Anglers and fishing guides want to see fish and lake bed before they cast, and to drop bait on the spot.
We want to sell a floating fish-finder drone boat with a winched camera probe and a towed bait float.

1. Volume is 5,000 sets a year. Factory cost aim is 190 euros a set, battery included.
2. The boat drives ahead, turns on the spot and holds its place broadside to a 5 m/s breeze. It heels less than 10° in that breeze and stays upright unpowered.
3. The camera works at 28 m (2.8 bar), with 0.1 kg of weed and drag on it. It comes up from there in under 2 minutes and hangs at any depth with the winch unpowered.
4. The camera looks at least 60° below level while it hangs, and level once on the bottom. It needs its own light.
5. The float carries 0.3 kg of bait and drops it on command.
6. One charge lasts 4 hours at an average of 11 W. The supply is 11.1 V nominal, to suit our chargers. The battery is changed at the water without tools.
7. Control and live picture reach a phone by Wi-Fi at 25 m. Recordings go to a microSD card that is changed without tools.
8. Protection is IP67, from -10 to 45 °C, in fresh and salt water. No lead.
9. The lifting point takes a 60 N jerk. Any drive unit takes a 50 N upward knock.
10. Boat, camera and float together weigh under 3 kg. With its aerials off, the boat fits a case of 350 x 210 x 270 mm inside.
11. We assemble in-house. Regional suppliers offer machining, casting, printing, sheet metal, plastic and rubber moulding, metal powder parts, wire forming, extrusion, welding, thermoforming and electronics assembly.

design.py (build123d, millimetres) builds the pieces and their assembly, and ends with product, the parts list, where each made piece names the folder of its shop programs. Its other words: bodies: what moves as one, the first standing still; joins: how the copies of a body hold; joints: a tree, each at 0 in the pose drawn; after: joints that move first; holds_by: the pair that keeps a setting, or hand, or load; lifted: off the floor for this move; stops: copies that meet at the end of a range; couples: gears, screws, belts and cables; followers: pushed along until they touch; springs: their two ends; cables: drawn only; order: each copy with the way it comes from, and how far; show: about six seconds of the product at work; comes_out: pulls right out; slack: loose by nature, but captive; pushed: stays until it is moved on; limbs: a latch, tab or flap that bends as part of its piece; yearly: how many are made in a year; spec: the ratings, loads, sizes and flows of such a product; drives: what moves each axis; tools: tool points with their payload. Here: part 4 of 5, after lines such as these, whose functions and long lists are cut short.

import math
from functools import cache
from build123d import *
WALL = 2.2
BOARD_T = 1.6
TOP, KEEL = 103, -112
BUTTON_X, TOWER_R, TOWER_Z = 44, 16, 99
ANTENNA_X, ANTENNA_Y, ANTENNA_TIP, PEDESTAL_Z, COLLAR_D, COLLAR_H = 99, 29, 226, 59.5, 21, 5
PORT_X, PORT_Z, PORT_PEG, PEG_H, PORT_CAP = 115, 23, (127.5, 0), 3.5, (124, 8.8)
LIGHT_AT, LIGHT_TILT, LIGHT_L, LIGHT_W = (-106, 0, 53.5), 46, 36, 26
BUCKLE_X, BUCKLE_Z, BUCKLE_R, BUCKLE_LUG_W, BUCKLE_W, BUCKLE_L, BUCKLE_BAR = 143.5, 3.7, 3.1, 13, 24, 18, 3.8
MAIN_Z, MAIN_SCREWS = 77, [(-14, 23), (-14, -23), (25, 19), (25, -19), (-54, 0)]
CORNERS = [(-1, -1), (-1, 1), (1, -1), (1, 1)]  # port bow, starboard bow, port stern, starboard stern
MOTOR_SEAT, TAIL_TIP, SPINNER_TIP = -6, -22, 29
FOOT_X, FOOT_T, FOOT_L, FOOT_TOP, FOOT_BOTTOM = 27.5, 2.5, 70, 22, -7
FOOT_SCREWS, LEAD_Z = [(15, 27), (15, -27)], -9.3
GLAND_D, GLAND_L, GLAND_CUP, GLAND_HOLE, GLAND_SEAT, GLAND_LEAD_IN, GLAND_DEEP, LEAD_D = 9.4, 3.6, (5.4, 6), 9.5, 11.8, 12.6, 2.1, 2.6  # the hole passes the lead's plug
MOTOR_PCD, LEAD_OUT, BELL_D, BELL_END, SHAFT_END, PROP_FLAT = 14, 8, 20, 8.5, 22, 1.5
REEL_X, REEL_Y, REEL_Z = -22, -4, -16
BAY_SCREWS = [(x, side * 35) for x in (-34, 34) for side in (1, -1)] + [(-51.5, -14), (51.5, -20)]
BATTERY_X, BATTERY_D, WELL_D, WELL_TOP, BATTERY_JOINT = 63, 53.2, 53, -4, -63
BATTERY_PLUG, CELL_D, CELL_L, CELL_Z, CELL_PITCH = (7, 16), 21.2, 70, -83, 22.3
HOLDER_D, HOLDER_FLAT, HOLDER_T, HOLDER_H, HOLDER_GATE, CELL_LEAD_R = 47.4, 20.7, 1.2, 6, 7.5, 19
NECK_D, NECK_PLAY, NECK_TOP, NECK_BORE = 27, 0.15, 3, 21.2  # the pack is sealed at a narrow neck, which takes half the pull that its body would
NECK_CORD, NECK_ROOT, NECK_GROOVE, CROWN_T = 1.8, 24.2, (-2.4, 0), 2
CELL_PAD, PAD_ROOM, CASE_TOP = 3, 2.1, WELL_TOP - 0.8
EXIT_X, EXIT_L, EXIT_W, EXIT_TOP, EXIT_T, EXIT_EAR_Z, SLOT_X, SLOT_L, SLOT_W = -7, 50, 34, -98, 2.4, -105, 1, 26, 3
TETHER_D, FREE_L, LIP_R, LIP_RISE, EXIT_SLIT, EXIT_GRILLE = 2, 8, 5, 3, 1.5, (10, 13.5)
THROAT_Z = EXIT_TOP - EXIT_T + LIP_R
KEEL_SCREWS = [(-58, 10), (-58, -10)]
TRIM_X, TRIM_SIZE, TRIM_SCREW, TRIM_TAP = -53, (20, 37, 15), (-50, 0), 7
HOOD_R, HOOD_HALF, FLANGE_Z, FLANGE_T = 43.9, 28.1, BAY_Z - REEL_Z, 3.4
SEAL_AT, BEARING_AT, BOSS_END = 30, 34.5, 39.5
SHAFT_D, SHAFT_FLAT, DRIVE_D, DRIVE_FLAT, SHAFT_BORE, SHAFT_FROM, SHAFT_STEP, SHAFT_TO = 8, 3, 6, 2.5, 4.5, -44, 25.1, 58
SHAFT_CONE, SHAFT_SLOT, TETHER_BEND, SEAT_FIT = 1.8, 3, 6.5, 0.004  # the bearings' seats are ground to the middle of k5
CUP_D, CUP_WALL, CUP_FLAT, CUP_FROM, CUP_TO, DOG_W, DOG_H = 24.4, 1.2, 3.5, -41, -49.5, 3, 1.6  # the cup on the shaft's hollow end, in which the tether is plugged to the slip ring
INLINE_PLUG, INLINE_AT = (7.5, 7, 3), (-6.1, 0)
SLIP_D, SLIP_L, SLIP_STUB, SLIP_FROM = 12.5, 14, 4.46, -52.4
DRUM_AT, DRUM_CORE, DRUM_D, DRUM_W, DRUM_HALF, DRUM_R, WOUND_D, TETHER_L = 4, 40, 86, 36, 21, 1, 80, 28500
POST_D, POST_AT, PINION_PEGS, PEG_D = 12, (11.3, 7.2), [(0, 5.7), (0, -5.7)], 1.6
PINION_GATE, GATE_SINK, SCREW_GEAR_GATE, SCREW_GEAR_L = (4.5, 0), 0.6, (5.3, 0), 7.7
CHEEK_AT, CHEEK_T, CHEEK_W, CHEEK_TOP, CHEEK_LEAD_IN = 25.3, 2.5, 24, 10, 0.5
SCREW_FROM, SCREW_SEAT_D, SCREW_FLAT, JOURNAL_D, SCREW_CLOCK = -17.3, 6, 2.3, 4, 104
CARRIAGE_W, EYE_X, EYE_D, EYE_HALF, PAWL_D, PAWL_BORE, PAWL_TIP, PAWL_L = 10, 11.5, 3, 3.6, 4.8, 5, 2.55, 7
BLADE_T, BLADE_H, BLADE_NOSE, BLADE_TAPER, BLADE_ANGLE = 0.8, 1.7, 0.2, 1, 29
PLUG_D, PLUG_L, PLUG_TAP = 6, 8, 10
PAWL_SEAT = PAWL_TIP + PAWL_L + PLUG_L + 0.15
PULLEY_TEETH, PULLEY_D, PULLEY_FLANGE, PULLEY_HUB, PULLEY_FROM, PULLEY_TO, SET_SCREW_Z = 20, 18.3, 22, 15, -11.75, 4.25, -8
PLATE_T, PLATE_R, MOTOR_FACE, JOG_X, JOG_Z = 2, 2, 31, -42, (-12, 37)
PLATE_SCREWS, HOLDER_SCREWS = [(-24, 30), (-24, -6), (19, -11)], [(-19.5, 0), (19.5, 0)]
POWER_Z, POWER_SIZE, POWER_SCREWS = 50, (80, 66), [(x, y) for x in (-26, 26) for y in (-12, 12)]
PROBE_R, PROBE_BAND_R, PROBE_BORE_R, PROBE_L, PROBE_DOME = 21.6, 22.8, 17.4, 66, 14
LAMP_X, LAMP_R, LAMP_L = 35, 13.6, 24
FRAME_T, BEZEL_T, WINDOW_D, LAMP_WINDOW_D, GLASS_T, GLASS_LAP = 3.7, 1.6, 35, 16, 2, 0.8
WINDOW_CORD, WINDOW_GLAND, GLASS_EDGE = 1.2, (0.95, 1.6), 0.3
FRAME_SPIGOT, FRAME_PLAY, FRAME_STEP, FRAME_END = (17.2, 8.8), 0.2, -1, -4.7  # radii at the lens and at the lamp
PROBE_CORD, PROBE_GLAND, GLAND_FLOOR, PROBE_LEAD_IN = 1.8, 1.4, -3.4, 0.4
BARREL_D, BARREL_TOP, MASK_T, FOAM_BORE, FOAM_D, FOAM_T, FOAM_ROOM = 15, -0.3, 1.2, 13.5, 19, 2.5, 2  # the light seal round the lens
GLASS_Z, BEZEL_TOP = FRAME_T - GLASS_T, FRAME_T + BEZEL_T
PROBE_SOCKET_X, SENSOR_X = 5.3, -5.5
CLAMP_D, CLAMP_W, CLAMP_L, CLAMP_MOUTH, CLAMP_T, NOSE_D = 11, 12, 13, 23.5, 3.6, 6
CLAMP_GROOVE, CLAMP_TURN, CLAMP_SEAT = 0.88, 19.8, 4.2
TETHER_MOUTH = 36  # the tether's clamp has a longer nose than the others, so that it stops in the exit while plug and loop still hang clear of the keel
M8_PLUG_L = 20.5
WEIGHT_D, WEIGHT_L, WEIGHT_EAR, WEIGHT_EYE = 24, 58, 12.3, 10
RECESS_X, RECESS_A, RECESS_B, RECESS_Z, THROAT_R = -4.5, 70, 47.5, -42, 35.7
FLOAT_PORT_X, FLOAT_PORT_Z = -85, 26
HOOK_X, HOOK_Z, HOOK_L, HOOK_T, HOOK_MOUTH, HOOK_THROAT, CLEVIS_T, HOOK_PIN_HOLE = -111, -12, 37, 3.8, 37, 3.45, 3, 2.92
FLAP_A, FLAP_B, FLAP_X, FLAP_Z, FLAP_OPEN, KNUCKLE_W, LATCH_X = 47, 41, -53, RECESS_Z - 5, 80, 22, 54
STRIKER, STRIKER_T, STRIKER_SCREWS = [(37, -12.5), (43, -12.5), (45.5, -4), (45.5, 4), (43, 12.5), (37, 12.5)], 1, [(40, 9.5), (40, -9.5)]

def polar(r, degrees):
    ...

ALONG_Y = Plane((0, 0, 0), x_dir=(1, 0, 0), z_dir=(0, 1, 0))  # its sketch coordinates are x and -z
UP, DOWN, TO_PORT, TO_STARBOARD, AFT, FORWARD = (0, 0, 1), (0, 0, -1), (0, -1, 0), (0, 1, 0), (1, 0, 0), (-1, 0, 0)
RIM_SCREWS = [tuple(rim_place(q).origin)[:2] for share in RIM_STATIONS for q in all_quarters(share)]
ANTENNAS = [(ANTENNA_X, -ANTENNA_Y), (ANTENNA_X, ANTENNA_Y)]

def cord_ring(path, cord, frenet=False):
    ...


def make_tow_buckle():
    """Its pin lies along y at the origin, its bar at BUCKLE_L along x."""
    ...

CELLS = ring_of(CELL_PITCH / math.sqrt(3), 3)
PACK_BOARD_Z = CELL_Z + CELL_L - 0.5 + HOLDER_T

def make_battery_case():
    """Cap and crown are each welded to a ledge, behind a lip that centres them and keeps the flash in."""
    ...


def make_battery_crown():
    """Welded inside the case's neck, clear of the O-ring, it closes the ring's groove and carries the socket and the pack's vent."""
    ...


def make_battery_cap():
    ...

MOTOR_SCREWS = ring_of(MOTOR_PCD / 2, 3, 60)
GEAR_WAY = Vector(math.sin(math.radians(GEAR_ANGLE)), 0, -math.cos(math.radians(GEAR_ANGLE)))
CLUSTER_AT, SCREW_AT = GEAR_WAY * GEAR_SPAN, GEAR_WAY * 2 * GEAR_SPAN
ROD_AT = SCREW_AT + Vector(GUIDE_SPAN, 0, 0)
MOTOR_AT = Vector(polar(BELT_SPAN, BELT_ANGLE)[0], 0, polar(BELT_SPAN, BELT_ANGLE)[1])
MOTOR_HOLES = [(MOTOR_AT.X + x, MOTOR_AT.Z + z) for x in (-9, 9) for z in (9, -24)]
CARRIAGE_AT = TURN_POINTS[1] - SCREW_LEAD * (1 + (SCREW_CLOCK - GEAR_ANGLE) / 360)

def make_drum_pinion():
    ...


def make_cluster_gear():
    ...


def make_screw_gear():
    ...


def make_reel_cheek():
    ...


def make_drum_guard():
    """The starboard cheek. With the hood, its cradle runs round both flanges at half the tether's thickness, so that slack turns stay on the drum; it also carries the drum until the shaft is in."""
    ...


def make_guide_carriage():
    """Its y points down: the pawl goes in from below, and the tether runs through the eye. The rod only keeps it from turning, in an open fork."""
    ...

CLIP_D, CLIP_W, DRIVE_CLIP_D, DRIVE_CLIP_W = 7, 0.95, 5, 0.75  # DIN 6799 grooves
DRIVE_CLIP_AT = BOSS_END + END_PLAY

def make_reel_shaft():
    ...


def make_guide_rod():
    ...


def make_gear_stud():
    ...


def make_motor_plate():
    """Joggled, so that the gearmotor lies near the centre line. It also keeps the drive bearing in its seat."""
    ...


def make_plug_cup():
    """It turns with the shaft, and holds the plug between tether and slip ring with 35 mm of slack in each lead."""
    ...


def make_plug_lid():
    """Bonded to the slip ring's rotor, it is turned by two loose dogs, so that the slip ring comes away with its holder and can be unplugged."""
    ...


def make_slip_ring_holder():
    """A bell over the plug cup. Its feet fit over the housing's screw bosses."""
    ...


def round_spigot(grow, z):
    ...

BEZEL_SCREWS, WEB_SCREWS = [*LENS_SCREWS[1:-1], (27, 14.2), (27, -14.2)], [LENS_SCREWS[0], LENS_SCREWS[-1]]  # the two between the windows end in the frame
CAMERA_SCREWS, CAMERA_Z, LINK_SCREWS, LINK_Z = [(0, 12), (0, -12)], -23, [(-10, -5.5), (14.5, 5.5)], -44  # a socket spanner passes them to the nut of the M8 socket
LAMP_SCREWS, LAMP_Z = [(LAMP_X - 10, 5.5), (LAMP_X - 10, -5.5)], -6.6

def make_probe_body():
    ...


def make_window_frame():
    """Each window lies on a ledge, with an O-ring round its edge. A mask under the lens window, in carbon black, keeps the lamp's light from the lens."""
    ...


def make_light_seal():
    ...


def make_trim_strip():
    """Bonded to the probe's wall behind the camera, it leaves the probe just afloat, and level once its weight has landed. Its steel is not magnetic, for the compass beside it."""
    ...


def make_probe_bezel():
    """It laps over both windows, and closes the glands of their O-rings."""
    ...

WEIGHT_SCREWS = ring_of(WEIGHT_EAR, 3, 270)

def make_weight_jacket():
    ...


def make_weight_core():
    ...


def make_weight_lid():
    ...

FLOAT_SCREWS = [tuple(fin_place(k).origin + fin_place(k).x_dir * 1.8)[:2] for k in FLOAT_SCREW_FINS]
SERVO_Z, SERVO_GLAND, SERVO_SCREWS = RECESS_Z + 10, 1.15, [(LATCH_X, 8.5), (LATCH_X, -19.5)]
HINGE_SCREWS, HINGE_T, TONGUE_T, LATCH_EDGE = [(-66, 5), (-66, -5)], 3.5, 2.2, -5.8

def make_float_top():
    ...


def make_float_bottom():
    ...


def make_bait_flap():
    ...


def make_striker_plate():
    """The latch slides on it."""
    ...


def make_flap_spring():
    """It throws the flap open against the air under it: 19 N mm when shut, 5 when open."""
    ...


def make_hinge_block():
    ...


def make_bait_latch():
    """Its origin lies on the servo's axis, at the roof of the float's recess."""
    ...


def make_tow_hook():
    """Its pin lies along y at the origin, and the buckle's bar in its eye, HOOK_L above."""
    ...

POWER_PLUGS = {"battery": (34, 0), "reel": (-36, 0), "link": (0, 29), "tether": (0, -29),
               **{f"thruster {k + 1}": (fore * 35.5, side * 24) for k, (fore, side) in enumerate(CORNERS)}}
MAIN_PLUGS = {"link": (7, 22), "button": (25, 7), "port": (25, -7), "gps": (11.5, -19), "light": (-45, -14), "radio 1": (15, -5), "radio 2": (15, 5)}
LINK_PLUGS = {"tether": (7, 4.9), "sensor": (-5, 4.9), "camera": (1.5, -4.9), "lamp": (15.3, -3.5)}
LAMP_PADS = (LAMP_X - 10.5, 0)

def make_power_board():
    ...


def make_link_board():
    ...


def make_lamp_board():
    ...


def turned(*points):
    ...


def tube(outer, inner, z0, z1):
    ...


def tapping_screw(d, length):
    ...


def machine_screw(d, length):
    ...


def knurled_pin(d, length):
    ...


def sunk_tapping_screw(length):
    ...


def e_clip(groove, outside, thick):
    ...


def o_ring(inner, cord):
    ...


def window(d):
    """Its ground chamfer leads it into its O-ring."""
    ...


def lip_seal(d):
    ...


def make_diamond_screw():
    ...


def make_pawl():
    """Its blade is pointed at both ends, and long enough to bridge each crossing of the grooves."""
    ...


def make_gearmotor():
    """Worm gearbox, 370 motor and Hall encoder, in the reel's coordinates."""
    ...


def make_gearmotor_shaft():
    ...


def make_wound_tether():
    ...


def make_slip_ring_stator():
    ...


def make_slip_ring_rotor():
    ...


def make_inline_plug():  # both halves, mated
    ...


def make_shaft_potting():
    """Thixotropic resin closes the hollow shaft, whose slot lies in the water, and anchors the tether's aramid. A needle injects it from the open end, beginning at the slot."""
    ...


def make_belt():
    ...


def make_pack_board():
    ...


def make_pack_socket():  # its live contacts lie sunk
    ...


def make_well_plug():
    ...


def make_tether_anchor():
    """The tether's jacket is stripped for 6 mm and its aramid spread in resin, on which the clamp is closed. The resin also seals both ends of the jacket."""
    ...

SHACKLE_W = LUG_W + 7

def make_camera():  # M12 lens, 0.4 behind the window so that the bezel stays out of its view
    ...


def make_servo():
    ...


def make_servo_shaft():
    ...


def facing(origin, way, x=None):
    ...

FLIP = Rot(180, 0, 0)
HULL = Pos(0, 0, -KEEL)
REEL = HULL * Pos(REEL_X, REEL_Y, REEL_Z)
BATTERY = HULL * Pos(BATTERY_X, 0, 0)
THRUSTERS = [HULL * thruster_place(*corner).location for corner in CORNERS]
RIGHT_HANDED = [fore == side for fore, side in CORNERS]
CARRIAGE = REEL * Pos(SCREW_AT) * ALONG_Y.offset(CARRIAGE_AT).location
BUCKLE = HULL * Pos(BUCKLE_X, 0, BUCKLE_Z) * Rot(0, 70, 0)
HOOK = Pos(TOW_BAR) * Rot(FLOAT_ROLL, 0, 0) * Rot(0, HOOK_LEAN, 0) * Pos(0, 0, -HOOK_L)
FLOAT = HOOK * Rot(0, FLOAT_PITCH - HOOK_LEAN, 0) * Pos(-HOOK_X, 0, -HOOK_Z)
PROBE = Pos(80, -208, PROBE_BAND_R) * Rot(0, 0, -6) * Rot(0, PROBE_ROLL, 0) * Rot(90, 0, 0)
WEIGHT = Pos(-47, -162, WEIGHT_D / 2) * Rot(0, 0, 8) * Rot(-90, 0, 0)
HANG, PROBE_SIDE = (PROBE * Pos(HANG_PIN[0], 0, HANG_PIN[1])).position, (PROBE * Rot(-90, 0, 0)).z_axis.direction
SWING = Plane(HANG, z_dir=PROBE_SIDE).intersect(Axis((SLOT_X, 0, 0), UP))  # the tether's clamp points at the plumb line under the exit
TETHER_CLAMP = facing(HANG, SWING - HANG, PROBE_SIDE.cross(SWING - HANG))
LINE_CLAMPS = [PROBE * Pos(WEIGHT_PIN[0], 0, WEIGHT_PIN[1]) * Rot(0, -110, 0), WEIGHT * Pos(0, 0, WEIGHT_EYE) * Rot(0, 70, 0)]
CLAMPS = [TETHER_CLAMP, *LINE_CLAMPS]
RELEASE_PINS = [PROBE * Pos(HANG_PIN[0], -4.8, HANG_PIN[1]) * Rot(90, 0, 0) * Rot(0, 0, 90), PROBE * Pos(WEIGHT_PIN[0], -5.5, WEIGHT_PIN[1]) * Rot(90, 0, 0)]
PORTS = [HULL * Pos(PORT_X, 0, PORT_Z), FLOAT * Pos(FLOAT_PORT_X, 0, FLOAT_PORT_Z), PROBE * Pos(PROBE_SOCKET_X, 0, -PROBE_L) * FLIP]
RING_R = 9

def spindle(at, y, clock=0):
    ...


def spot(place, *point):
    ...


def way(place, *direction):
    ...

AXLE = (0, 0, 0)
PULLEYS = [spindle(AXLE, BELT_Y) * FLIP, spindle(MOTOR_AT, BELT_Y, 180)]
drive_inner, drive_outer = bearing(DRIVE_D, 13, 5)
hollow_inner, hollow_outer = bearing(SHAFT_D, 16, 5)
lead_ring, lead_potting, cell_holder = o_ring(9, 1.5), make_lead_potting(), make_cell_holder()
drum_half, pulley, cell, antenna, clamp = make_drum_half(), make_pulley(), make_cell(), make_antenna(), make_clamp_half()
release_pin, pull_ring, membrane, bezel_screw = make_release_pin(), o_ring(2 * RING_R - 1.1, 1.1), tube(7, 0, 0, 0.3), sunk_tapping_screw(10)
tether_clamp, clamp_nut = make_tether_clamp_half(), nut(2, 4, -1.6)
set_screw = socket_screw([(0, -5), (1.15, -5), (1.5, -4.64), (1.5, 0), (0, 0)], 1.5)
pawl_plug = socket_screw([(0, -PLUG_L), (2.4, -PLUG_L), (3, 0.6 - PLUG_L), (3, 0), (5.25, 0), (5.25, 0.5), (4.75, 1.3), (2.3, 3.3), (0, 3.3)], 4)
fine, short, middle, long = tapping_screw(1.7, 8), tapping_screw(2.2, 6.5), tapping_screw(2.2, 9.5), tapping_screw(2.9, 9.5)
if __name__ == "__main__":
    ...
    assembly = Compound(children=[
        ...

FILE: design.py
        *[REEL * Pos(x, y, FLANGE_Z + FLANGE_T) * long for x, y in BAY_SCREWS],  # Bay screw
        spindle(AXLE, 0) * make_reel_shaft(),  # Reel shaft-1
        *[spindle(AXLE, DRUM_AT) * turn * drum_half for turn in (Location(), FLIP)],  # Drum half
        spindle(AXLE, DRUM_AT) * make_wound_tether(),  # Wound tether-1
        spindle(AXLE, DRUM_AT - DRUM_HALF) * make_drum_pinion(),  # Drum pinion-1
        spindle(CLUSTER_AT, -17.4) * make_cluster_gear(),  # Cluster gear-1
        spindle(CLUSTER_AT, -CHEEK_AT) * make_gear_stud(),  # Gear stud-1
        spindle(SCREW_AT, SCREW_FROM - SCREW_GEAR_L, SCREW_CLOCK) * make_screw_gear(),  # Screw gear-1
        spindle(SCREW_AT, 0, SCREW_CLOCK) * make_diamond_screw(),  # Diamond screw-1
        spindle(ROD_AT, 0) * make_guide_rod(),  # Guide rod-1
        REEL * ALONG_Y.offset(-CHEEK_AT - CHEEK_T).location * make_reel_cheek(),  # Reel cheek-1
        REEL * ALONG_Y.offset(CHEEK_AT).location * make_drum_guard(),  # Drum guard-1
        CARRIAGE * make_guide_carriage(),  # Guide carriage-1
        CARRIAGE * ALONG_Y.offset(PAWL_TIP).location * Rot(0, 0, BLADE_ANGLE) * make_pawl(),  # Guide pawl-1
        CARRIAGE * ALONG_Y.offset(PAWL_SEAT).location * pawl_plug,  # Pawl plug-1
        spindle(AXLE, SEAL_AT) * lip_seal(DRIVE_D),  # Drive seal-1
        spindle(AXLE, -SEAL_AT) * FLIP * lip_seal(SHAFT_D),  # Hollow end seal-1
        spindle(AXLE, BEARING_AT) * drive_outer,  # Drive bearing outer ring-1
        spindle(AXLE, BEARING_AT) * drive_inner,  # Drive bearing inner ring-1
        spindle(AXLE, -BOSS_END) * hollow_outer,  # Hollow end bearing outer ring-1
        spindle(AXLE, -BOSS_END) * hollow_inner,  # Hollow end bearing inner ring-1
        spindle(AXLE, -BOSS_END - 0.92) * e_clip(CLIP_D, 14, 0.9),  # Shaft clip-1
        spindle(AXLE, DRIVE_CLIP_AT + 0.02) * e_clip(DRIVE_CLIP_D, 11, 0.7),  # Drive clip-1
        spindle(AXLE, 0) * make_shaft_potting(),  # Shaft potting-1
        spindle(AXLE, 0) * make_plug_cup(),  # Plug cup-1
        spindle(AXLE, 0) * make_inline_plug(),  # Tether plug-1
        spindle(AXLE, 0) * make_plug_lid(),  # Plug lid-1
        spindle(AXLE, 0) * make_slip_ring_stator(),  # Slip ring stator-1
        spindle(AXLE, 0) * make_slip_ring_rotor(),  # Slip ring rotor-1
        REEL * facing((0, -BOSS_END, 0), TO_PORT, AFT) * make_slip_ring_holder(),  # Slip ring holder-1
        *[REEL * facing((x, -BOSS_END - 1.8, z), TO_PORT) * long for x, z in HOLDER_SCREWS],  # Holder screw
        REEL * make_motor_plate(),  # Motor plate-1
        *[REEL * facing((x, BOSS_END + PLATE_T, z), TO_STARBOARD) * long for x, z in PLATE_SCREWS],  # Plate screw
        REEL * make_gearmotor(),  # Reel gearmotor-1
        spindle(MOTOR_AT, 0, 180) * make_gearmotor_shaft(),  # Gearmotor shaft-1
        *[REEL * facing((x, MOTOR_FACE + PLATE_T, z), TO_STARBOARD) * machine_screw(3, 6) for x, z in MOTOR_HOLES],  # Gearmotor screw, nylon patch
        *[place * pulley for place in PULLEYS],  # Pulley
        *[place * facing((DRIVE_FLAT + 5, 0, SET_SCREW_Z), AFT) * set_screw for place in PULLEYS],  # Pulley set screw, nylon patch
        REEL * make_belt(),  # Belt-1
        REEL * Pos(0, 0, POWER_Z) * make_power_board(),  # Power board-1
        *[REEL * Pos(x, y, POWER_Z + BOARD_T) * long for x, y in POWER_SCREWS],  # Power board screw

        BATTERY * make_battery_case(),  # Battery case-1
        BATTERY * make_battery_cap(),  # Battery cap-1
        BATTERY * make_battery_crown(),  # Battery crown-1
        BATTERY * Pos(0, 0, sum(NECK_GROOVE) / 2) * o_ring(23.6, NECK_CORD),  # Battery O-ring-1
        *[BATTERY * place * cell_holder for place in (Pos(0, 0, CELL_Z - HOLDER_T), Pos(0, 0, PACK_BOARD_Z) * FLIP)],  # Cell holder
        *[BATTERY * Pos(x, y, CELL_Z) * cell for x, y in CELLS],  # Cell
        *[BATTERY * Pos(x, y, CELL_Z) * tube(6, 0, -CELL_PAD, 0) for x, y in CELLS],  # Cell pad
        BATTERY * Pos(0, 0, PACK_BOARD_Z) * make_pack_board(),  # Protection board-1
        BATTERY * make_well_plug(),  # Battery plug-1
        BATTERY * make_pack_socket(),  # Battery socket-1

        HULL * Pos(SLOT_X, 0, THROAT_Z) * tube(TETHER_D, 0, -FREE_L, 0),  # Free tether-1
        PROBE * make_probe_body(),  # Probe body-1
        PROBE * make_trim_strip(),  # Trim strip-1
        PROBE * make_window_frame(),  # Window frame-1
        PROBE * make_probe_bezel(),  # Probe bezel-1
        PROBE * cord_ring(round_spigot(PROBE_GLAND / 2, (FRAME_STEP + GLAND_FLOOR) / 2).outer_wire(), PROBE_CORD),  # Probe O-ring-1
        PROBE * Pos(0, 0, BARREL_TOP - MASK_T - FOAM_T) * make_light_seal(),  # Light seal-1
        *[PROBE * Pos(x, y, BEZEL_TOP - 0.05) * sunk_tapping_screw(4.5) for x, y in WEB_SCREWS],  # Short bezel screw
        *[PROBE * Pos(x, y, BEZEL_TOP - 0.05) * bezel_screw for x, y in BEZEL_SCREWS],  # Bezel screw
        PROBE * Pos(0, 0, FRAME_T - WINDOW_GLAND[1] / 2) * o_ring(WINDOW_D - 0.2, WINDOW_CORD),  # Lens O-ring-1
        PROBE * Pos(0, 0, GLASS_Z) * window(WINDOW_D),  # Lens window-1
        PROBE * Pos(LAMP_X, 0, FRAME_T - WINDOW_GLAND[1] / 2) * o_ring(LAMP_WINDOW_D - 0.2, WINDOW_CORD),  # Lamp O-ring-1
        PROBE * Pos(LAMP_X, 0, GLASS_Z) * window(LAMP_WINDOW_D),  # Lamp window-1
        PROBE * make_camera(),  # Camera module-1
        PROBE * Pos(0, 0, LINK_Z) * make_link_board(),  # Link board-1
        PROBE * Pos(0, 0, LAMP_Z) * make_lamp_board(),  # Lamp board-1
        *[PROBE * Pos(x, y, z + BOARD_T) * fine for spots, z in ((LINK_SCREWS, LINK_Z), (CAMERA_SCREWS, CAMERA_Z), (LAMP_SCREWS, LAMP_Z)) for x, y in spots],  # Probe board screw
        PROBE * Pos(SENSOR_X, 0, -PROBE_L) * turned((0, 7), (2.47, 7), (2.47, 0), (3.6, 0), (3.6, -2), (1.6, -2), (1.6, -1), (0, -1)),  # Depth sensor-1
        *[TETHER_CLAMP * Rot(0, 0, turn) * tether_clamp for turn in (0, 180)],  # Tether clamp half
        TETHER_CLAMP * make_tether_anchor(),  # Tether anchor-1
        *[place * Rot(0, 0, turn) * clamp for place in LINE_CLAMPS for turn in (0, 180)],  # Cable clamp half
        *[place * facing((0, CLAMP_SEAT, CLAMP_L), TO_STARBOARD) * machine_screw(2, 10) for place in CLAMPS],  # Clamp screw, nylon patch
        *[place * facing((0, -CLAMP_SEAT, CLAMP_L), TO_PORT, AFT) * clamp_nut for place in CLAMPS],  # Clamp nut
        *[place * release_pin for place in RELEASE_PINS],  # Release pin
        *[place * Pos(0, 0, 3.2) * Rot(0, swing, 0) * Pos(0, 0, RING_R - 0.1) * Rot(0, 90, 0) * pull_ring for place, swing in zip(RELEASE_PINS, (50, 0))],  # Pull ring
        WEIGHT * make_weight_jacket(),  # Weight jacket-1
        WEIGHT * make_weight_core(),  # Weight core-1
        WEIGHT * make_weight_lid(),  # Weight lid-1
        *[WEIGHT * Pos(x, y, 2) * fine for x, y in WEIGHT_SCREWS],  # Weight screw
        WEIGHT * facing((0, -4.6, WEIGHT_EYE), TO_STARBOARD) * turned((0, -1.2), (3.4, -1.2), (3.6, 0), (2, 0), (2, 9.3), (1.6, 9.3), (1.6, 9.95), (2, 9.95), (2, 11), (0, 11.2)),  # Weight pin-1
        WEIGHT * facing((0, 4.72, WEIGHT_EYE), TO_STARBOARD, AFT) * e_clip(3.2, 7, 0.6),  # Weight pin clip-1

        BUCKLE * make_tow_buckle(),  # Tow buckle-1
        BUCKLE * facing((0, -BUCKLE_W / 2, 0), TO_STARBOARD) * knurled_pin(2.5, BUCKLE_W),  # Buckle pin-1
        HOOK * make_tow_hook(),  # Tow hook-1
        HOOK * facing((0, -5, 0), TO_STARBOARD) * knurled_pin(3, 10),  # Hook pin-1
        FLOAT * make_float_top(),  # Float top-1
        FLOAT * make_float_bottom(),  # Float bottom-1
        *[FLOAT * Pos(x, y, -2.4) * FLIP * middle for x, y in FLOAT_SCREWS],  # Float screw
        FLOAT * make_bait_flap(),  # Bait flap-1
        FLOAT * Pos(0, 0, FLAP_Z) * make_striker_plate(),  # Striker plate-1
        *[FLOAT * Pos(x, y, FLAP_Z) * FLIP * tapping_screw(1.7, 4.5) for x, y in STRIKER_SCREWS],  # Striker screw
        FLOAT * make_flap_spring(),  # Flap spring-1
        FLOAT * make_hinge_block(),  # Hinge block-1
        FLOAT * facing((FLAP_X, -15, FLAP_Z), TO_STARBOARD) * knurled_pin(2.5, 30),  # Flap pin-1
        *[FLOAT * Pos(x, y, RECESS_Z - HINGE_T) * FLIP * tapping_screw(2.2, 9.5) for x, y in HINGE_SCREWS],  # Hinge screw
        FLOAT * Pos(LATCH_X, 0, 0) * make_servo(),  # Latch servo-1
        FLOAT * Pos(LATCH_X, 0, RECESS_Z + WALL - SERVO_GLAND / 2) * o_ring(7, 1.5),  # Servo O-ring-1
        *[FLOAT * Pos(x, y, SERVO_Z + 2) * fine for x, y in SERVO_SCREWS],  # Servo screw
        FLOAT * Pos(LATCH_X, 0, RECESS_Z) * make_servo_shaft(),  # Servo shaft-1
        FLOAT * Pos(LATCH_X, 0, RECESS_Z) * make_bait_latch(),  # Bait latch-1
        FLOAT * Pos(LATCH_X, 0, RECESS_Z - 7.6) * FLIP * machine_screw(2, 6),  # Latch screw, nylon patch-1
    ])

# ======== The product

def copies(name, *numbers):
    """Copies by their numbers; one number after a minus counts from 1 up to it."""
    return [f"{name}-{k}" for k in (range(1, 1 - numbers[0]) if numbers[0] < 0 else numbers)]


def made(name, material, finish):
    return {name: {"folder": name.lower().replace(" ", "_"), "material": material, "finish": finish}}


def bought(name, what, material=None, finish=None, grams=None, **more):
    known = {"material": material, "finish": finish, "grams": grams}
    return {name: {"bought": what, **{key: value for key, value in known.items() if value}, **more}}


def thread(male, d, pitch, start, end):
    return {"male": male, "d": d, "pitch": pitch, "from": list(start), "to": list(end)}


def put(names, side=None, travel=20, **more):
    names = [names] if isinstance(names, str) else names
    return {"put": names, **({"from": list(side), "travel": travel} if side else {}), **more}


YELLOW, BLACK, WHITE, STAINLESS = "#f2c81e plastic", "#1b1b1d plastic", "#e6e2d2 plastic", "stainless steel 316"
GEAR_STEEL = "stainless steel 420"  # hardened, so that the teeth bear the gearmotor's torque if weed jams the line guide
SMA_PITCH = 0.706  # 1/4-36
THRUSTER_MOTOR = "flooded brushless outrunner motor 1608, potted, 12 V 1.3 A 15 W, 500 rpm/V, sensorless"
GEARMOTOR = "DC motor 370 with worm gearbox, 12 V 0.8 A, 50:1, 120 rpm, 0.33 N m, with Hall encoder and suppression capacitors"
SLIP_RING, SERVO = "capsule slip ring 12.5 mm, 6 ways 2 A, for 100BASE-TX", "waterproof micro servo 5 V 0.3 A, 0.18 N m, with potentiometer and stainless output shaft"
KEEL_SCREW, MOTOR_SCREW, PROPELLER_SCREW, LATCH_SCREW, CLAMP_SCREW, GEARMOTOR_SCREW, SET_SCREW = (
    f"{name} screw, nylon patch" for name in ("Keel", "Motor", "Propeller", "Latch", "Clamp", "Gearmotor", "Pulley set"))
TETHER = "aramid-reinforced polyurethane cable 2 mm, 2 x 0.14 mm2 and two twisted pairs"
SHACKLE, LEVEL_WIND = "D shackle 3 mm with screw pin", "level-wind worm 8 x 11 with pawl, 33 stroke, hardened"
THRUSTER_NAMES = ["port bow", "starboard bow", "port stern", "starboard stern"]
HANDS = [("Right" if right else "Left", RIGHT_HANDED[:k + 1].count(right)) for k, right in enumerate(RIGHT_HANDED)]
DUCTS, PROPELLERS = ([f"{hand} {piece}-{n}" for hand, n in HANDS] for piece in ("duct", "propeller"))

PIECES = {key: value for entry in [
    *(made(name, "ASA", YELLOW) for name in ("Dome", "Card cover", "Float top")),
    *(made(name, "ASA", BLACK) for name in ("Hull", "Keel cover", "Reel housing", "Plug cup", "Plug lid", "Slip ring holder", "Battery case", "Battery cap", "Battery crown",
                                             "Cell holder", "Drum half", "Weight jacket", "Weight lid", "Float bottom", "Bait flap")),
    *(made(name, "PA6-GF30", BLACK) for name in ("Right duct", "Left duct", "Tether clamp half", "Cable clamp half", "Hinge block")),
    *(made(name, "PC", BLACK) for name in ("Right propeller", "Left propeller", "Probe body", "Window frame")),
    *(made(name, "acetal (POM)", BLACK) for name in ("Cable exit frame", "Reel cheek", "Drum guard", "Guide carriage", "Bait latch", "Tow hook")),
    made("Tow buckle", "acetal (POM)", WHITE), *(made(name, GEAR_STEEL, "stainless steel") for name in ("Drum pinion", "Cluster gear", "Screw gear")),
    *(made(name, STAINLESS, "stainless steel") for name in ("Reel shaft", "Guide rod", "Gear stud", "Trim weight", "After trim weight", "Trim strip", "Weight core", "Striker plate")),
    made("Flap spring", "stainless spring steel 301", "stainless steel"),
    *(made(name, "silicone", "grey rubber") for name in ("Rim seal", "Bay seal")),
    *(made(name, "FR4", "green plastic") for name in ("Main board", "Power board", "Link board")), made("Lamp board", "FR4", "white plastic"),
    made("Light seal", "foam", "black rubber"), made("Probe bezel", "PC", YELLOW), made("Bow lens", "PC", "clear"), made("Motor plate", "aluminium 5052-H32", "aluminium"),
    *(bought(name, "TAPPING 2.2x9.5", STAINLESS) for name in ("Rim screw", "Main board screw", "Duct screw", "Float screw")),
    *(bought(name, "TAPPING 2.9x9.5", STAINLESS) for name in ("Skirt screw", "Bay screw", "Holder screw", "Plate screw", "Power board screw")),
    *(bought(name, "TAPPING 1.7x8", STAINLESS) for name in ("Probe board screw", "Weight screw", "Servo screw")),
    *(bought(name, size, STAINLESS) for name, size in (
        ("Exit frame screw", "TAPPING 2.2x6.5"), ("Hinge screw", "TAPPING 2.2x9.5"), ("Striker screw", "TAPPING 1.7x4.5"), ("Trim screw", "TAPPING 2.9x22"),
        (KEEL_SCREW, "ISO10642 M3x8"), (MOTOR_SCREW, "ISO7045 M2x5"), (PROPELLER_SCREW, "ISO7045 M2x8"),
        (LATCH_SCREW, "ISO7045 M2x6"), (CLAMP_SCREW, "ISO7045 M2x10"), (GEARMOTOR_SCREW, "ISO7045 M3x6"), (SET_SCREW, "ISO4026 M3x5"), ("Pawl plug", "ISO7380 M6x8"), ("Clamp nut", "ISO4032 M2"),
        ("Rotor clip", "DIN6799 2.3"), ("Weight pin clip", "DIN6799 3.2"), ("Drive clip", "DIN6799 5"), ("Shaft clip", "DIN6799 7"))),
    *(bought(name, f"knurled pin {size}", STAINLESS, "stainless steel") for name, size in (("Buckle pin", "2.5 x 24"), ("Hook pin", "3 x 10"), ("Flap pin", "2.5 x 30"))),
    *(bought(name, f"countersunk thread-forming screw 1.4 x {length}", STAINLESS, "stainless steel", threads=[thread(True, 1.4, -0.6, (0, 0, -0.6), (0, 0, -length))])
      for name, length in (("Bezel screw", 10), ("Short bezel screw", 4.5))),
    *(bought(f"{name} bearing {ring} ring", f"BEARING {size}", "stainless steel 420") for name, size in (("Drive", 686), ("Hollow end", 688)) for ring in ("inner", "outer")),
    *(bought(f"Thruster bearing {ring} ring", "sealed ball bearing 683-2RS, 3 x 7 x 3", "stainless steel 420", "stainless steel", grams) for ring, grams in (("inner", 0.12), ("outer", 0.33))),
    bought("Thumb screw insert", "INSERT M2x4", STAINLESS), bought("Bow lamp", "LED 5"),
    *(bought(f"{name} O-ring", f"ORING {size}", "rubber EPDM") for name, size in (
        ("Card cover", "34.3x1.5"), ("Battery", "23.6x1.8"), ("Servo", "7x1.5"), ("Lead", "9x1.5"), ("Lens", "34.8x1.2"), ("Lamp", "15.8x1.2"))),
    bought("Diamond screw", f"{LEVEL_WIND}: the worm", "stainless steel 420", "stainless steel", 14), bought("Guide pawl", f"{LEVEL_WIND}: the pawl", "stainless steel 420", "stainless steel", 0.8),
    *(bought(name, f"adhesive waterproof vent membrane {d} mm, ePTFE on polyester", "PET", "white plastic") for name, d in (("Vent membrane", 10), ("Small vent membrane", 7))),
    bought("Breather tube", "silicone tube 3 x 5", "silicone", "clear", tube=5),
    *(bought(name, "epoxy potting resin", "resin", BLACK) for name in ("Shaft potting", "Lead potting")), bought("Tether anchor", "polyurethane potting resin", "resin", BLACK),
    bought("Probe O-ring", "O-ring 47.5 x 1.8", "rubber EPDM", "black rubber", 0.5),
    bought("Drive seal", "radial shaft seal 6 x 12 x 4", "rubber NBR", "black rubber", 1), bought("Hollow end seal", "radial shaft seal 8 x 14 x 4", "rubber NBR", "black rubber", 1),
    bought("Socket cap", "push-on sealing cap for M8 sockets, with strap", "rubber EPDM", "black rubber", 0.5),
    bought("Thumb screw", "knurled thumb screw M2 x 5", STAINLESS, "stainless steel", 1.5, threads=[thread(True, 2, 0.4, (0, 0, 0), (0, 0, -5))]),
    bought("Power button", "sealed push button 16 mm with ring lamp, 24 V 2 A", STAINLESS, "stainless steel", 12, threads=[thread(True, 16, 1, (0, 0, 0), (0, 0, -13))]),
    bought("Button nut", "panel nut M16 x 1", STAINLESS, "stainless steel", 2.3, threads=[thread(False, 16, 1, (0, 0, 0), (0, 0, -3))]),
    bought("Antenna base", "sealed SMA bulkhead jack, stainless body", STAINLESS, "stainless steel", 3.7, threads=[thread(True, 6.35, SMA_PITCH, (0, 0, 0), (0, 0, -8)), thread(True, 6.35, SMA_PITCH, (0, 0, 2), (0, 0, 9))]),
    bought("Antenna nut", "panel nut 1/4-36", STAINLESS, "stainless steel", 0.5, threads=[thread(False, 6.35, SMA_PITCH, (0, 0, 0), (0, 0, -2))]),
    bought("Antenna", "whip antenna 2.4 and 5 GHz, SMA", "ASA", BLACK, 16, threads=[thread(False, 6.35, SMA_PITCH, (0, 0, PEDESTAL_Z + 2), (0, 0, PEDESTAL_Z + 9.6))]),
    bought("M8 socket", "sealed M8 panel socket, 6 poles, IP68 to 5 bar", "PA6-GF30", BLACK, 3, threads=[thread(True, 8, 1, (0, 0, 0), (0, 0, -9)), thread(True, 8, 1, (0, 0, 2), (0, 0, 8))]),
    bought("Socket nut", "panel nut M8 x 1", STAINLESS, "stainless steel", 0.6, threads=[thread(False, 8, 1, (0, 0, 0), (0, 0, -2.4))]),
    bought("M8 plug", "overmoulded M8 cable plug, 6 poles", "PA6-GF30", BLACK, 4, threads=[thread(False, 8, 1, (0, 0, 2), (0, 0, 8.6))]),
    bought("Shackle", SHACKLE, STAINLESS, "stainless steel", 3, threads=[thread(False, 3, 0.5, (0, SHACKLE_W / 2 - 3.2, 0), (0, SHACKLE_W / 2, 0))]),
    bought("Shackle pin", SHACKLE, STAINLESS, "stainless steel", 1, threads=[thread(True, 3, 0.5, (0, 0, 4.5 - SHACKLE_W), (0, 0, -SHACKLE_W))]),
    bought("Ferrule", "oval rope ferrule for 6 mm", STAINLESS, "stainless steel", 6),
    bought("Lifting loop", "braided polyester cord 6 mm", "cord", "black fabric", 5),
    bought("GPS module", "GPS receiver module with 25 mm patch antenna, 3.3 V 0.1 W", "FR4", "beige plastic", 14),
    bought("Thruster stator", THRUSTER_MOTOR, STAINLESS, "#23262b plastic", 11, threads=[thread(False, 2, 0.4, (x, y, MOTOR_SEAT), (x, y, -3.5)) for x, y in MOTOR_SCREWS]),
    bought("Thruster rotor", THRUSTER_MOTOR, STAINLESS, "stainless steel", 11, threads=[thread(False, 2, 0.4, (0, 0, SHAFT_END), (0, 0, SHAFT_END - 6))]),
    bought("Wound tether", f"{TETHER}, 28.5 m", "TPU", "black rubber", 160),
    bought("Free tether", TETHER, "TPU", "black rubber", 0.1),
    bought("Tether plug", "keyed in-line plug and socket, 1 mm pitch, 6 poles 1 A", "PA6-GF30", WHITE, 0.3),
    bought("Slip ring stator", SLIP_RING, "ABS", BLACK, 7), bought("Slip ring rotor", SLIP_RING, "ABS", "brass", 2),
    bought("Reel gearmotor", GEARMOTOR, "zinc", "zinc steel", 150, threads=[thread(False, 3, 0.5, (x, MOTOR_FACE, z), (x, MOTOR_FACE - 6, z)) for x, z in MOTOR_HOLES]),
    bought("Gearmotor shaft", GEARMOTOR, "steel C45", "steel", 10),
    bought("Pulley", "3GT pulley, 20 teeth, 6 mm bore", "aluminium 6061-T6", "aluminium", 6.5, threads=[thread(False, 3, 0.5, (PULLEY_HUB / 2, 0, SET_SCREW_Z), (DRIVE_D / 2, 0, SET_SCREW_Z))]),
    bought("Belt", "3GT toothed belt 210 x 6", "rubber CR", "black rubber", 3),
    bought("Cell", "lithium-ion cell 21700, 3.7 V 4.8 Ah", "steel DC01", "#3a6fb0 plastic", 69),
    bought("Cell pad", "adhesive foam pad 6 x 3", "foam", "black rubber", 0.1),
    bought("Protection board", "3S protection board with thermistor, 12.6 V 10 A", "FR4", "green plastic", 7),
    bought("Battery plug", "blind-mate battery plug, 3 poles 15 A", "PA6-GF30", BLACK, 4), bought("Battery socket", "blind-mate battery socket, 3 poles 15 A", "PA6-GF30", BLACK, 2),
    bought("Lens window", "toughened glass disc 35 x 2", "glass", "clear", 4.8), bought("Lamp window", "toughened glass disc 16 x 2", "glass", "clear", 1),
    bought("Camera module", "1080p H.264 network camera module, 1/2.8 inch CMOS, 2.7 mm f/2 lens, with 100BASE-TX port, I2C and lamp output, 5 V 1.2 W", "ABS", "#15121a plastic", 16),
    bought("Depth sensor", "potted depth and temperature sensor, 30 bar, 3.3 V", STAINLESS, "stainless steel", 1),
    bought("Release pin", "ball-detent quick-release pin 4 x 11", STAINLESS, "stainless steel", 2.4), bought("Pull ring", "split ring 19 x 1.1", STAINLESS, "stainless steel", 0.4),
    bought("Weight pin", "grooved clevis pin 4 x 11", STAINLESS, "stainless steel", 1.4),
    bought("Latch servo", SERVO, "ABS", BLACK, 12),
    bought("Servo shaft", SERVO, STAINLESS, "stainless steel", 1.4, threads=[thread(False, 2, 0.4, (0, 0, -4.9), (0, 0, 0))]),
] for key, value in entry.items()}
PIECES["Guide carriage"]["threads"] = [thread(False, PLUG_D, 1, (0, PAWL_SEAT, 0), (0, PAWL_SEAT - PLUG_TAP, 0))]
PIECES["Trim weight"]["threads"] = [thread(False, 3, 0.5, (x, y, 0), (x, y, TRIM_TAP)) for x, y in (*KEEL_SCREWS, TRIM_SCREW)]


def thruster_steps(k):
    n, place = k + 1, THRUSTERS[k]
    ahead, behind = way(place, 0, 0, 1), way(place, 0, 0, -1)
    rings = lambda m: [f"Thruster bearing {ring} ring-{m}" for ring in ("outer", "inner")]
    return [{"group": f"motor {n}", "steps": [put(f"Thruster stator-{n}"), put(rings(2 * n - 1), behind, 6), put(rings(2 * n), ahead, 6), put(f"Thruster rotor-{n}", ahead, 18),
                                              put(f"Rotor clip-{n}", way(place, -1, 0, 0), 12)]},
            {"group": f"thruster {n}", "steps": [put(DUCTS[k]), put(f"@motor {n}", ahead, 45), put(copies(MOTOR_SCREW, 3 * n - 2, 3 * n - 1, 3 * n), behind, 25),
                                                 put(f"Lead potting-{n}", in_place="poured"),  # round the lead, whose contacts are then pushed into their plug
                                                 put(f"Lead O-ring-{n}", way(place, *AFT), 8), put(PROPELLERS[k], ahead, 45), put(f"{PROPELLER_SCREW}-{n}", ahead, 16)]}]


def clamp_parts(n):
    """The first clamp holds the tether, the others the weight's line."""
    halves = copies("Tether clamp half", -2) if n == 1 else copies("Cable clamp half", 2 * n - 3, 2 * n - 2)
    return [*halves, f"{CLAMP_SCREW}-{n}", f"Clamp nut-{n}"]


def clamp_steps(n):
    first, second, screw, nut = clamp_parts(n)
    ahead, behind = way(CLAMPS[n - 1], *TO_STARBOARD), way(CLAMPS[n - 1], *TO_PORT)
    resin = [put("Tether anchor-1", in_place="poured")] if n == 1 else []
    return {"group": f"clamp {n}", "steps": [put(first), *resin, put(second, behind, 8), put(nut, behind, 6), put(screw, ahead, 14)]}


PROBE_FRONT, PROBE_BACK, FLOAT_UP, FLOAT_DOWN = way(PROBE, *UP), way(PROBE, *DOWN), way(FLOAT, *UP), way(FLOAT, *DOWN)
BEZEL_COPIES = copies("Bezel screw", -len(BEZEL_SCREWS)) + copies("Short bezel screw", -len(WEB_SCREWS))
ORDER = [
    {"group": "drum", "steps": [put("Drum half-2"), put("Drum half-1", TO_STARBOARD, 30), put("Drum pinion-1", TO_PORT)]},
    {"group": "line guide", "steps": [
        put("Reel cheek-1"), put("Screw gear-1", TO_STARBOARD), put("Diamond screw-1", TO_STARBOARD), put("Cluster gear-1", TO_STARBOARD, 60), put("Gear stud-1", TO_STARBOARD, 60),
        put("Guide rod-1", TO_STARBOARD), put("Guide carriage-1", TO_STARBOARD, 35), put("Guide pawl-1", DOWN), put("Pawl plug-1", DOWN, 14),
        put("@drum", TO_STARBOARD, 60), put("Drum guard-1", TO_STARBOARD, 50)]},
    {"group": "reel motor", "steps": [put("Motor plate-1"), put(["Reel gearmotor-1", "Gearmotor shaft-1"], TO_PORT, 30), put(copies(GEARMOTOR_SCREW, -4), TO_STARBOARD, 25)]},
    {"group": "slip ring", "steps": [put(["Slip ring stator-1", "Slip ring rotor-1"]), put("Plug lid-1", TO_STARBOARD)]},
    {"group": "reel", "steps": [
        put("Reel housing-1"), put("@line guide", DOWN, 95), put("Reel shaft-1", TO_PORT, 105), put("Drive seal-1", TO_STARBOARD, 32), put("Hollow end seal-1", TO_PORT),
        put(["Drive bearing outer ring-1", "Drive bearing inner ring-1"], TO_STARBOARD, 28), put(["Hollow end bearing outer ring-1", "Hollow end bearing inner ring-1"], TO_PORT),
        put(["Shaft clip-1", "Drive clip-1"], tuple(-GEAR_WAY)), put("@reel motor", TO_STARBOARD, 60), put(copies("Plate screw", -3), TO_STARBOARD), put(copies("Pulley", -2), TO_STARBOARD),
        *(put(f"{SET_SCREW}-{k + 1}", way(place, *AFT), 10) for k, place in enumerate(PULLEYS)), put("Vent membrane-1", UP),
        put("Belt-1", in_place="wound"),  # an endless belt, laid on with the gearmotor slid inward
        put("Wound tether-1", in_place="wound"),  # its bare end is drawn through eye, drum and shaft on a pull wire, and the gearmotor winds it on; its plug later passes hull and keel cover
        put("Shaft potting-1", in_place="poured"), put("Plug cup-1", TO_PORT),
        put("Tether plug-1", TO_PORT),  # the leads of tether and slip ring are crimped and plugged together in the open, then coiled into the cup
        put("@slip ring", TO_PORT), put("Slip ring holder-1", TO_PORT, 35), put(copies("Holder screw", -2), TO_PORT, 35),
        put("Bay seal-1", DOWN, 50)]},
    {"group": "dome", "steps": [
        put("Dome-1"), put("Thumb screw insert-1", UP), put("Bow lamp-1", DOWN, 60), put("Bow lens-1", UP), put("Power button-1", UP, 30), put("Button nut-1", DOWN, 105),
        put(copies("Antenna base", -2), UP), put(copies("Antenna nut", -2), DOWN, 65), put("M8 socket-1", UP), put("Socket nut-1", DOWN, 30), put("Socket cap-1", UP),
        put("GPS module-1", DOWN, 105), put("Main board-1", DOWN, 85), put(copies("Main board screw", -5), DOWN, 95)]},
    {"group": "keel cover", "steps": [put("Keel cover-1"), put("Cable exit frame-1", UP, 80), put(copies("Exit frame screw", -2), UP, 80),
                                      put("After trim weight-1", UP, 80), put(copies("Trim screw", -2), UP, 80)]},
    {"group": "cells", "steps": [
        put("Cell holder-1"), *(put(name, UP) for name in copies("Cell", -3)), put("Cell holder-2", UP), put("Protection board-1", UP), put("Battery socket-1", UP), put(copies("Cell pad", -3), DOWN)]},
    {"group": "battery", "steps": [
        put("Battery cap-1"), put("@cells", UP, 30), put("Battery case-1", UP, 70), put("Battery O-ring-1", UP), put("Battery crown-1", UP), put("Small vent membrane-2", UP)]},
    *(step for k in range(4) for step in thruster_steps(k)), *(clamp_steps(n) for n in (1, 2, 3)),
    {"group": "windows", "steps": [put("Window frame-1"), put(["Lens O-ring-1", "Lamp O-ring-1"], PROBE_FRONT), put(["Lens window-1", "Lamp window-1"], PROBE_FRONT),
                                   put(["Probe O-ring-1", "Light seal-1"], PROBE_BACK)]},
    {"group": "probe", "steps": [
        put("Probe body-1"), put("M8 socket-3", PROBE_BACK, 25), put("Socket nut-3", PROBE_FRONT, 70), put("Depth sensor-1", PROBE_BACK, 25), put("Trim strip-1", PROBE_FRONT, 60), put("Link board-1", PROBE_FRONT, 50),
        put(copies("Probe board screw", 1, 2), PROBE_FRONT, 55), put(["Camera module-1", "Lamp board-1"], PROBE_FRONT, 35), put(copies("Probe board screw", 3, 4, 5, 6), PROBE_FRONT, 35),
        put("@windows", PROBE_FRONT), put("Probe bezel-1", PROBE_FRONT), put(BEZEL_COPIES, PROBE_FRONT), put("M8 plug-3", PROBE_BACK),
        put("@clamp 1", way(CLAMPS[0], *UP)), put("@clamp 2", way(CLAMPS[1], *UP)), put(copies("Release pin", -2), way(PROBE, *TO_PORT)), put(copies("Pull ring", -2), in_place="opened")]},
    {"group": "weight", "steps": [
        put("Weight jacket-1"), put("Weight core-1", way(WEIGHT, *UP), 60), put("Weight lid-1", way(WEIGHT, *UP)), put(copies("Weight screw", -3), way(WEIGHT, *UP), 25),
        put("@clamp 3", way(CLAMPS[2], *UP)), put("Weight pin-1", way(WEIGHT, *TO_PORT)), put("Weight pin clip-1", way(WEIGHT, *FORWARD))]},
    {"group": "float top", "steps": [put("Float top-1"), put("M8 socket-2", FLOAT_UP), put(["Socket nut-2", "Small vent membrane-3"], FLOAT_DOWN, 35)]},
    {"group": "flap", "steps": [put("Bait flap-1"), put("Striker plate-1", FLOAT_DOWN), put(copies("Striker screw", -2), FLOAT_DOWN), put("Flap spring-1", FLOAT_UP), put("Hinge block-1", FLOAT_UP),
                                put("Flap pin-1", way(FLOAT, *TO_PORT), 60)]},
    {"group": "float", "steps": [
        put("Float bottom-1"), put("Servo O-ring-1", FLOAT_UP, 50), put(["Latch servo-1", "Servo shaft-1"], FLOAT_UP, 50), put(copies("Servo screw", -2), FLOAT_UP, 40), put("@float top", FLOAT_UP),
        put(copies("Float screw", -len(FLOAT_SCREWS)), FLOAT_DOWN, 60), put("@flap", FLOAT_DOWN), put(copies("Hinge screw", -2), FLOAT_DOWN, 25), put("Bait latch-1", FLOAT_DOWN),
        put(f"{LATCH_SCREW}-1", FLOAT_DOWN)]},
    put("Hull-1"), put(["Battery plug-1", "Small vent membrane-1"], UP), put("Trim weight-1", path=[[18, 0, 0], [0, 0, 120]]), put(f"{KEEL_SCREW}-3", DOWN),
    *(step for k, place in enumerate(THRUSTERS) for step in (put(f"@thruster {k + 1}", way(place, *FORWARD), 45), put(copies("Duct screw", 2 * k + 1, 2 * k + 2), way(place, *FORWARD), 70))),
    put("@reel", UP, 90), put(copies("Bay screw", -len(BAY_SCREWS)), UP, 110), put("Power board-1", UP), put(copies("Power board screw", -4), UP),
    put("Rim seal-1", UP, 60), put("@dome", UP, 60),
    put("Breather tube-1", in_place="threaded"),  # it is pushed onto its hose tails, and the leads are plugged in, while the dome is still held 80 mm over the hull
    put(copies("Rim screw", -len(RIM_SCREWS)), DOWN, 120), put("@keel cover", DOWN, 80), put(copies(KEEL_SCREW, -2) + copies("Skirt screw", -2), DOWN, 60),
    put("@battery", DOWN, 125), put("Card cover O-ring-1", UP), put("Card cover-1", UP), put("Thumb screw-1", UP), put(copies("Antenna", -2), UP, 50),
    put("Shackle-1", UP), put("Shackle pin-1", TO_PORT, 40), put("Lifting loop-1", in_place="threaded"), put("Ferrule-1", along="Lifting loop-1"),
    put("Tow buckle-1", AFT), put("Buckle pin-1", TO_PORT, 40), put("Tow hook-1", way(HOOK * Rot(0, -HOOK_MOUTH, 0), *AFT)),
    put("@float", way(FLOAT, *AFT), 30), put("Hook pin-1", way(FLOAT, *TO_PORT), 30),
    put("M8 plug-1", UP, 40), put("M8 plug-2", FLOAT_UP, 40), put("Free tether-1", in_place="threaded"), put("@probe", UP, 30), put("@weight", UP, 30),
]


def station(body, place, point, heading):
    return [body, spot(place, *point), way(place, *Vector(heading).normalized())]


def run(body, place, start, points, end):
    """Stations along one body: a lead leaves along start, follows the points and arrives along end."""
    headings = [start, *((Vector(b) - Vector(a)).normalized() + (Vector(c) - Vector(b)).normalized() for a, b, c in zip(points, points[1:], points[2:])), end]
    return [station(body, place, point, heading) for point, heading in zip(points, headings)]


def cable(d, *stretches, finish="black rubber"):
    return {"d": d, "finish": finish, "through": [point for stretch in stretches for point in stretch]}


def on_power(plug, high=6):
    return REEL_X + POWER_PLUGS[plug][0], REEL_Y + POWER_PLUGS[plug][1], REEL_Z + POWER_Z + BOARD_T + high


def on_main(plug, high=-4.3):
    return *MAIN_PLUGS[plug], MAIN_Z + high


def thruster_lead(k):
    (fore, side), place, plug = CORNERS[k], THRUSTERS[k], on_power(f"thruster {k + 1}")
    climb = ([(86.5, 26.5, -29), (85, 36.5, -15), (76, 48, 4), (68.5, 51, 32), (61.5, 42.5, 50.5)] if fore < 0 else
             [(88.5, 25, -29), (84, 36, -14), (62, 46, 8.5), (34, 42, 42), (20.5, 36, 52.5)])
    start = (0, side * 0.1, 1)
    if fore < 0 < side:  # under the motor plate and up the gearmotor's port side, away from the belt
        start, climb = (1, -0.3, 0), [(88, 28, -38), (72.5, 20, -29), (75, -3, -10), (70, 0, 38), (62, 13, 51)]
    points = [*((fore * x, side * y, z) for x, y, z in climb), plug]
    return cable(LEAD_D, run("hull", place, AFT, [(LEAD_OUT, 0, LEAD_Z), (FOOT_X + GLAND_L, 0, LEAD_Z)], AFT), run("hull", HULL, start, points, DOWN))


def cell_lead(angle):
    """0.75 mm2 with silicone insulation, from a cell's bottom to the protection board."""
    under, beside = (Vector(*polar(r, angle + turn), CELL_Z) for r, turn in ((CELL_PITCH / math.sqrt(3) - 2, 18), (CELL_LEAD_R, 60)))
    return cable(2, run("battery", BATTERY, DOWN, [under, (under + beside) / 2 - Vector(0, 0, (beside - under).length / 2), beside], UP),
                 [station("battery", BATTERY, (beside.X, beside.Y, PACK_BOARD_Z), UP)], finish="red rubber")


def into_clamp(body, place, side=-1, mouth=CLAMP_MOUTH):
    """In through the nose, and out at that side."""
    return [station(body, place, *entry) for entry in (((0, 0, mouth), DOWN), ((0, 0, CLAMP_TURN), DOWN), ((side * TETHER_BEND, 0, CLAMP_TURN - TETHER_BEND), (side, 0, 0)))]


def out_of_clamp(body, place):
    return [[body, point, [-v for v in heading]] for _, point, heading in into_clamp(body, place)[::-1]]


def in_cup(z, side):
    """A lead that leaves the axis at z, toward that side, and curls round the plug cup to one end of the plug."""
    middle, end = SHAFT_FROM - INLINE_PLUG[2] / 2, side * INLINE_PLUG[1] / 2
    return [station("drum", spindle(AXLE, 0), *entry) for entry in (
        ((0, 0, z), (0, 0, side)), ((2.5, 0, z + 2.5 * side), AFT), ((7.5, 4.5 * side, z + 2.5 * side), (0, side, 0)), ((0, 9 * side, middle), FORWARD), ((INLINE_AT[0], end, middle), (0, -side, 0)))]


def in_probe(d, start, points, plug):
    """A lead that is long enough to be plugged in with the link board outside the probe."""
    return cable(d, run("probe", PROBE, start, [*points, (*LINK_PLUGS[plug], LINK_OVER)], DOWN))


EXIT, FLOOR_RUN = spot(HULL, SLOT_X, 0, THROAT_Z), KEEL + 1.2
PLUG_TAIL, LINK_OVER, CORE_D = (0, 0, M8_PLUG_L), LINK_Z + BOARD_T + 4.3, 0.7
SWING_ANGLE = (SWING - HANG).get_angle(Vector(UP))
NOSE_Z = THROAT_Z - 3.4  # where the clamp's nose meets the bell of the exit
TETHER_IN = SWING.Z - (SWING - HANG).length + TETHER_MOUTH - (NOSE_Z - KEEL)
HANGING = {"tether swing": round(SWING_ANGLE, 3), "probe tilt": 40, "weight line": 100, "weight": 115}
# Supply rails, all from the 3S pack (9 to 12.6 V, 4.8 Ah, protection board 10 A), through the battery lead to the power board:
#   +BATT  10 A fuse, then a MOSFET that the power button switches by way of the main board and the link lead; off, it cuts every drive
#   +12V   the switched rail, 7 A at most: four sensorless drivers (1.3 A each) -> thruster leads; H-bridge (0.8 A, 2 A peak) -> reel lead.
#          The bridge reports its current: winding in slows over the last metre and ends when the clamp's nose meets the exit, which zeroes the count;
#          paying out ends when the depth sensor stops falling
#   +5V    step-down converter, 2 A: link lead -> main board -> load switch, which holds a short to 1 A and is on only while a float is plugged in
#          -> port lead -> bait lead -> latch servo (0.3 A)
#   +3V3   on the power board, 0.6 A: motion controller, the pack's thermistor (battery lead), the reel's Hall encoder (reel lead);
#          on the main board, 2 A: radio module, IMU, compass, card, GPS (its lead), bow lamp and the button's ring (their leads)
#   probe  +12V through a 0.5 A fuse, which a short at the tether's far end (1.2 A or more) trips -> tether lead -> slip ring -> tether plug -> tether -> link board,
#          whose 5 V (0.4 A) and 3.3 V feed camera, lamp board, depth sensor and compass. The video returns on the tether's two pairs as 100BASE-TX
CABLES = [
    cable(TETHER_D, [station("hull", REEL, (38.4, CARRIAGE_AT, -14.4), (-0.35, 0, -0.94))], [station("carriage", CARRIAGE, (EYE_X, 0, 0), (-0.2, 1, 0))], [station("hull", HULL, (SLOT_X, 0, THROAT_Z), DOWN)],
          [station("free tether", HULL, (SLOT_X, 0, THROAT_Z - FREE_L), DOWN)], run("tether clamp", HULL, TO_PORT, [(SLOT_X, -7.4, FLOOR_RUN), (SLOT_X, -36, FLOOR_RUN)], TO_PORT),
          into_clamp("tether clamp", TETHER_CLAMP, mouth=TETHER_MOUTH), [station("probe", PROBE, (-2.5, 0, -95.5), AFT), station("probe", PORTS[2], PLUG_TAIL, DOWN)]),
    cable(2, out_of_clamp("weight line", LINE_CLAMPS[0]), [station("weight line", Location(), (2, -160, 22), (-1, 0.4, -0.5))], into_clamp("weight line", LINE_CLAMPS[1], 1)),
    # bait lead, and on to the latch servo
    cable(2.6, run("hull", HULL, UP, [(PORT_X, 0, PORT_Z + PLUG_TAIL[2]), (124, 0, 76), (160, 0, 90), (194, 0, 76), (200, -2, 48)], (-0.2, 0, -1)), [station("float", PORTS[1], PLUG_TAIL, DOWN)]),
    cable(2.6, run("float", FLOAT, DOWN, [(FLOAT_PORT_X, 0, FLOAT_PORT_Z - 9), (-72, -22, -6), (0, -54, -12), (46, -38, -20), (LATCH_X, -17, -20)], TO_STARBOARD)),
    # to the power board
    *(thruster_lead(k) for k in range(4)), *(cell_lead(angle) for angle in (0, 120, 240)),
    cable(3.2, run("hull", HULL, UP, [(BATTERY_X, 0, NECK_TOP + WALL + 8), (48, -3, 45), (27, -4, 60), on_power("battery", 11)], DOWN), finish="red rubber"),
    cable(2.6, run("hull", HULL, TO_PORT, [(-89, 1.5, -45), (-88, -10, -33), (-82, -10, 30), (-70, -6, 53), on_power("reel")], DOWN)),
    # the slip ring's leads, and the tether's cores in the plug cup, lie side by side as flat cables
    cable(CORE_D, [station("hull", REEL, (0, SLIP_FROM - SLIP_L, 0), TO_PORT), station("hull", REEL, (0, SLIP_FROM - SLIP_L - 3, 3), UP)],
          run("hull", HULL, UP, [(REEL_X, -72.5, 4), (REEL_X, -61.5, 32), (REEL_X, -44, 51), on_power("tether", 4.3)], DOWN)),
    cable(CORE_D, in_cup(SHAFT_FROM, -1), finish="grey rubber"), cable(CORE_D, in_cup(CUP_TO, 1), finish="grey rubber"),
    cable(TETHER_D, [station("drum", spindle(AXLE, 0), *entry) for entry in (
        ((0, 0, SHAFT_FROM), UP), ((0, 0, DRUM_AT - TETHER_BEND), UP), ((TETHER_BEND, 0, DRUM_AT), AFT), ((POST_AT[0], 0, DRUM_AT), AFT), ((sum(POST_AT), POST_AT[1], DRUM_AT), TO_STARBOARD))]),
    # to the main board
    cable(2.8, run("hull", HULL, UP, [on_power("link"), (-35, 32, 55), (-58, 33, 56), (-70, 18, 56), (-55, 4, 56), (-25, 8, 56), (-5, 17, 58), on_main("link")], UP), finish="grey rubber"),  # its loop lets the dome be lifted
    cable(2, run("hull", HULL, DOWN, [(BUTTON_X, 0, TOWER_Z - 19), (35, 3.5, 62), on_main("button")], UP)),
    cable(2, run("hull", HULL, DOWN, [(PORT_X, 0, PORT_Z - 9), (105, -4, 5), (84, -14, 16), (42, -14, 46), on_main("port")], UP)),
    *(cable(1.2, run("hull", HULL, DOWN, [(x, y, PEDESTAL_Z - 8), (x - 7, y, 45), (62, 0.85 * y, 48), (32, 0.5 * y, 54), on_main(f"radio {k + 1}", -1.3)], UP), finish="grey rubber") for k, (x, y) in enumerate(ANTENNAS)),
    cable(1.2, run("hull", HULL, DOWN, [(7, -12, TOP - WALL - 7), (8, -22, 86), (9, -34, 75), (10, -31, 60), (11.5, -20, 60), on_main("gps")], UP)),  # it hangs past the board's edge, and is plugged in from below
    cable(1.4, run("hull", HULL, DOWN, [(LIGHT_AT[0], 0, LIGHT_AT[2] - 15), (-105, -6.5, 32.5), (-92, -17, 44), (-60, -16, 60), on_main("light")], UP)),
    # in the probe
    in_probe(TETHER_D, UP, [(PROBE_SOCKET_X, 0, 9 - PROBE_L), (-1.5, -3.5, -48), (-12, 0.5, -52), (-8.5, 11.5, -55.5), (-3.5, 14.5, -48), (-7.5, 3, -30), (1, 0.5, -28)], "tether"),
    in_probe(1.2, UP, [(SENSOR_X, 0, 7 - PROBE_L), (-1, 2.5, -53), (7, 1, -53), (9, -7, -51), (7, -12, -44), (7, -11, -35), (3.5, -3, -32), (-2.5, 2.5, -32.5)], "sensor"),
    in_probe(1.6, DOWN, [(-2, 3, CAMERA_Z - 3), (1, 6.5, -34), (10, 6, -35), (12, -1.5, -29), (6, -6, -29.5)], "camera"),
    *(cable(0.9, run("probe", PROBE, DOWN, [(LAMP_PADS[0], 3.6 * y, LAMP_Z), (20.5, y, -22), (16.5, y - 2.5, -31), (LINK_PLUGS["lamp"][0], LINK_PLUGS["lamp"][1] + y, LINK_OVER)], DOWN),
            finish=finish) for y, finish in ((-0.5, "red rubber"), (0.5, "black rubber"))),
]
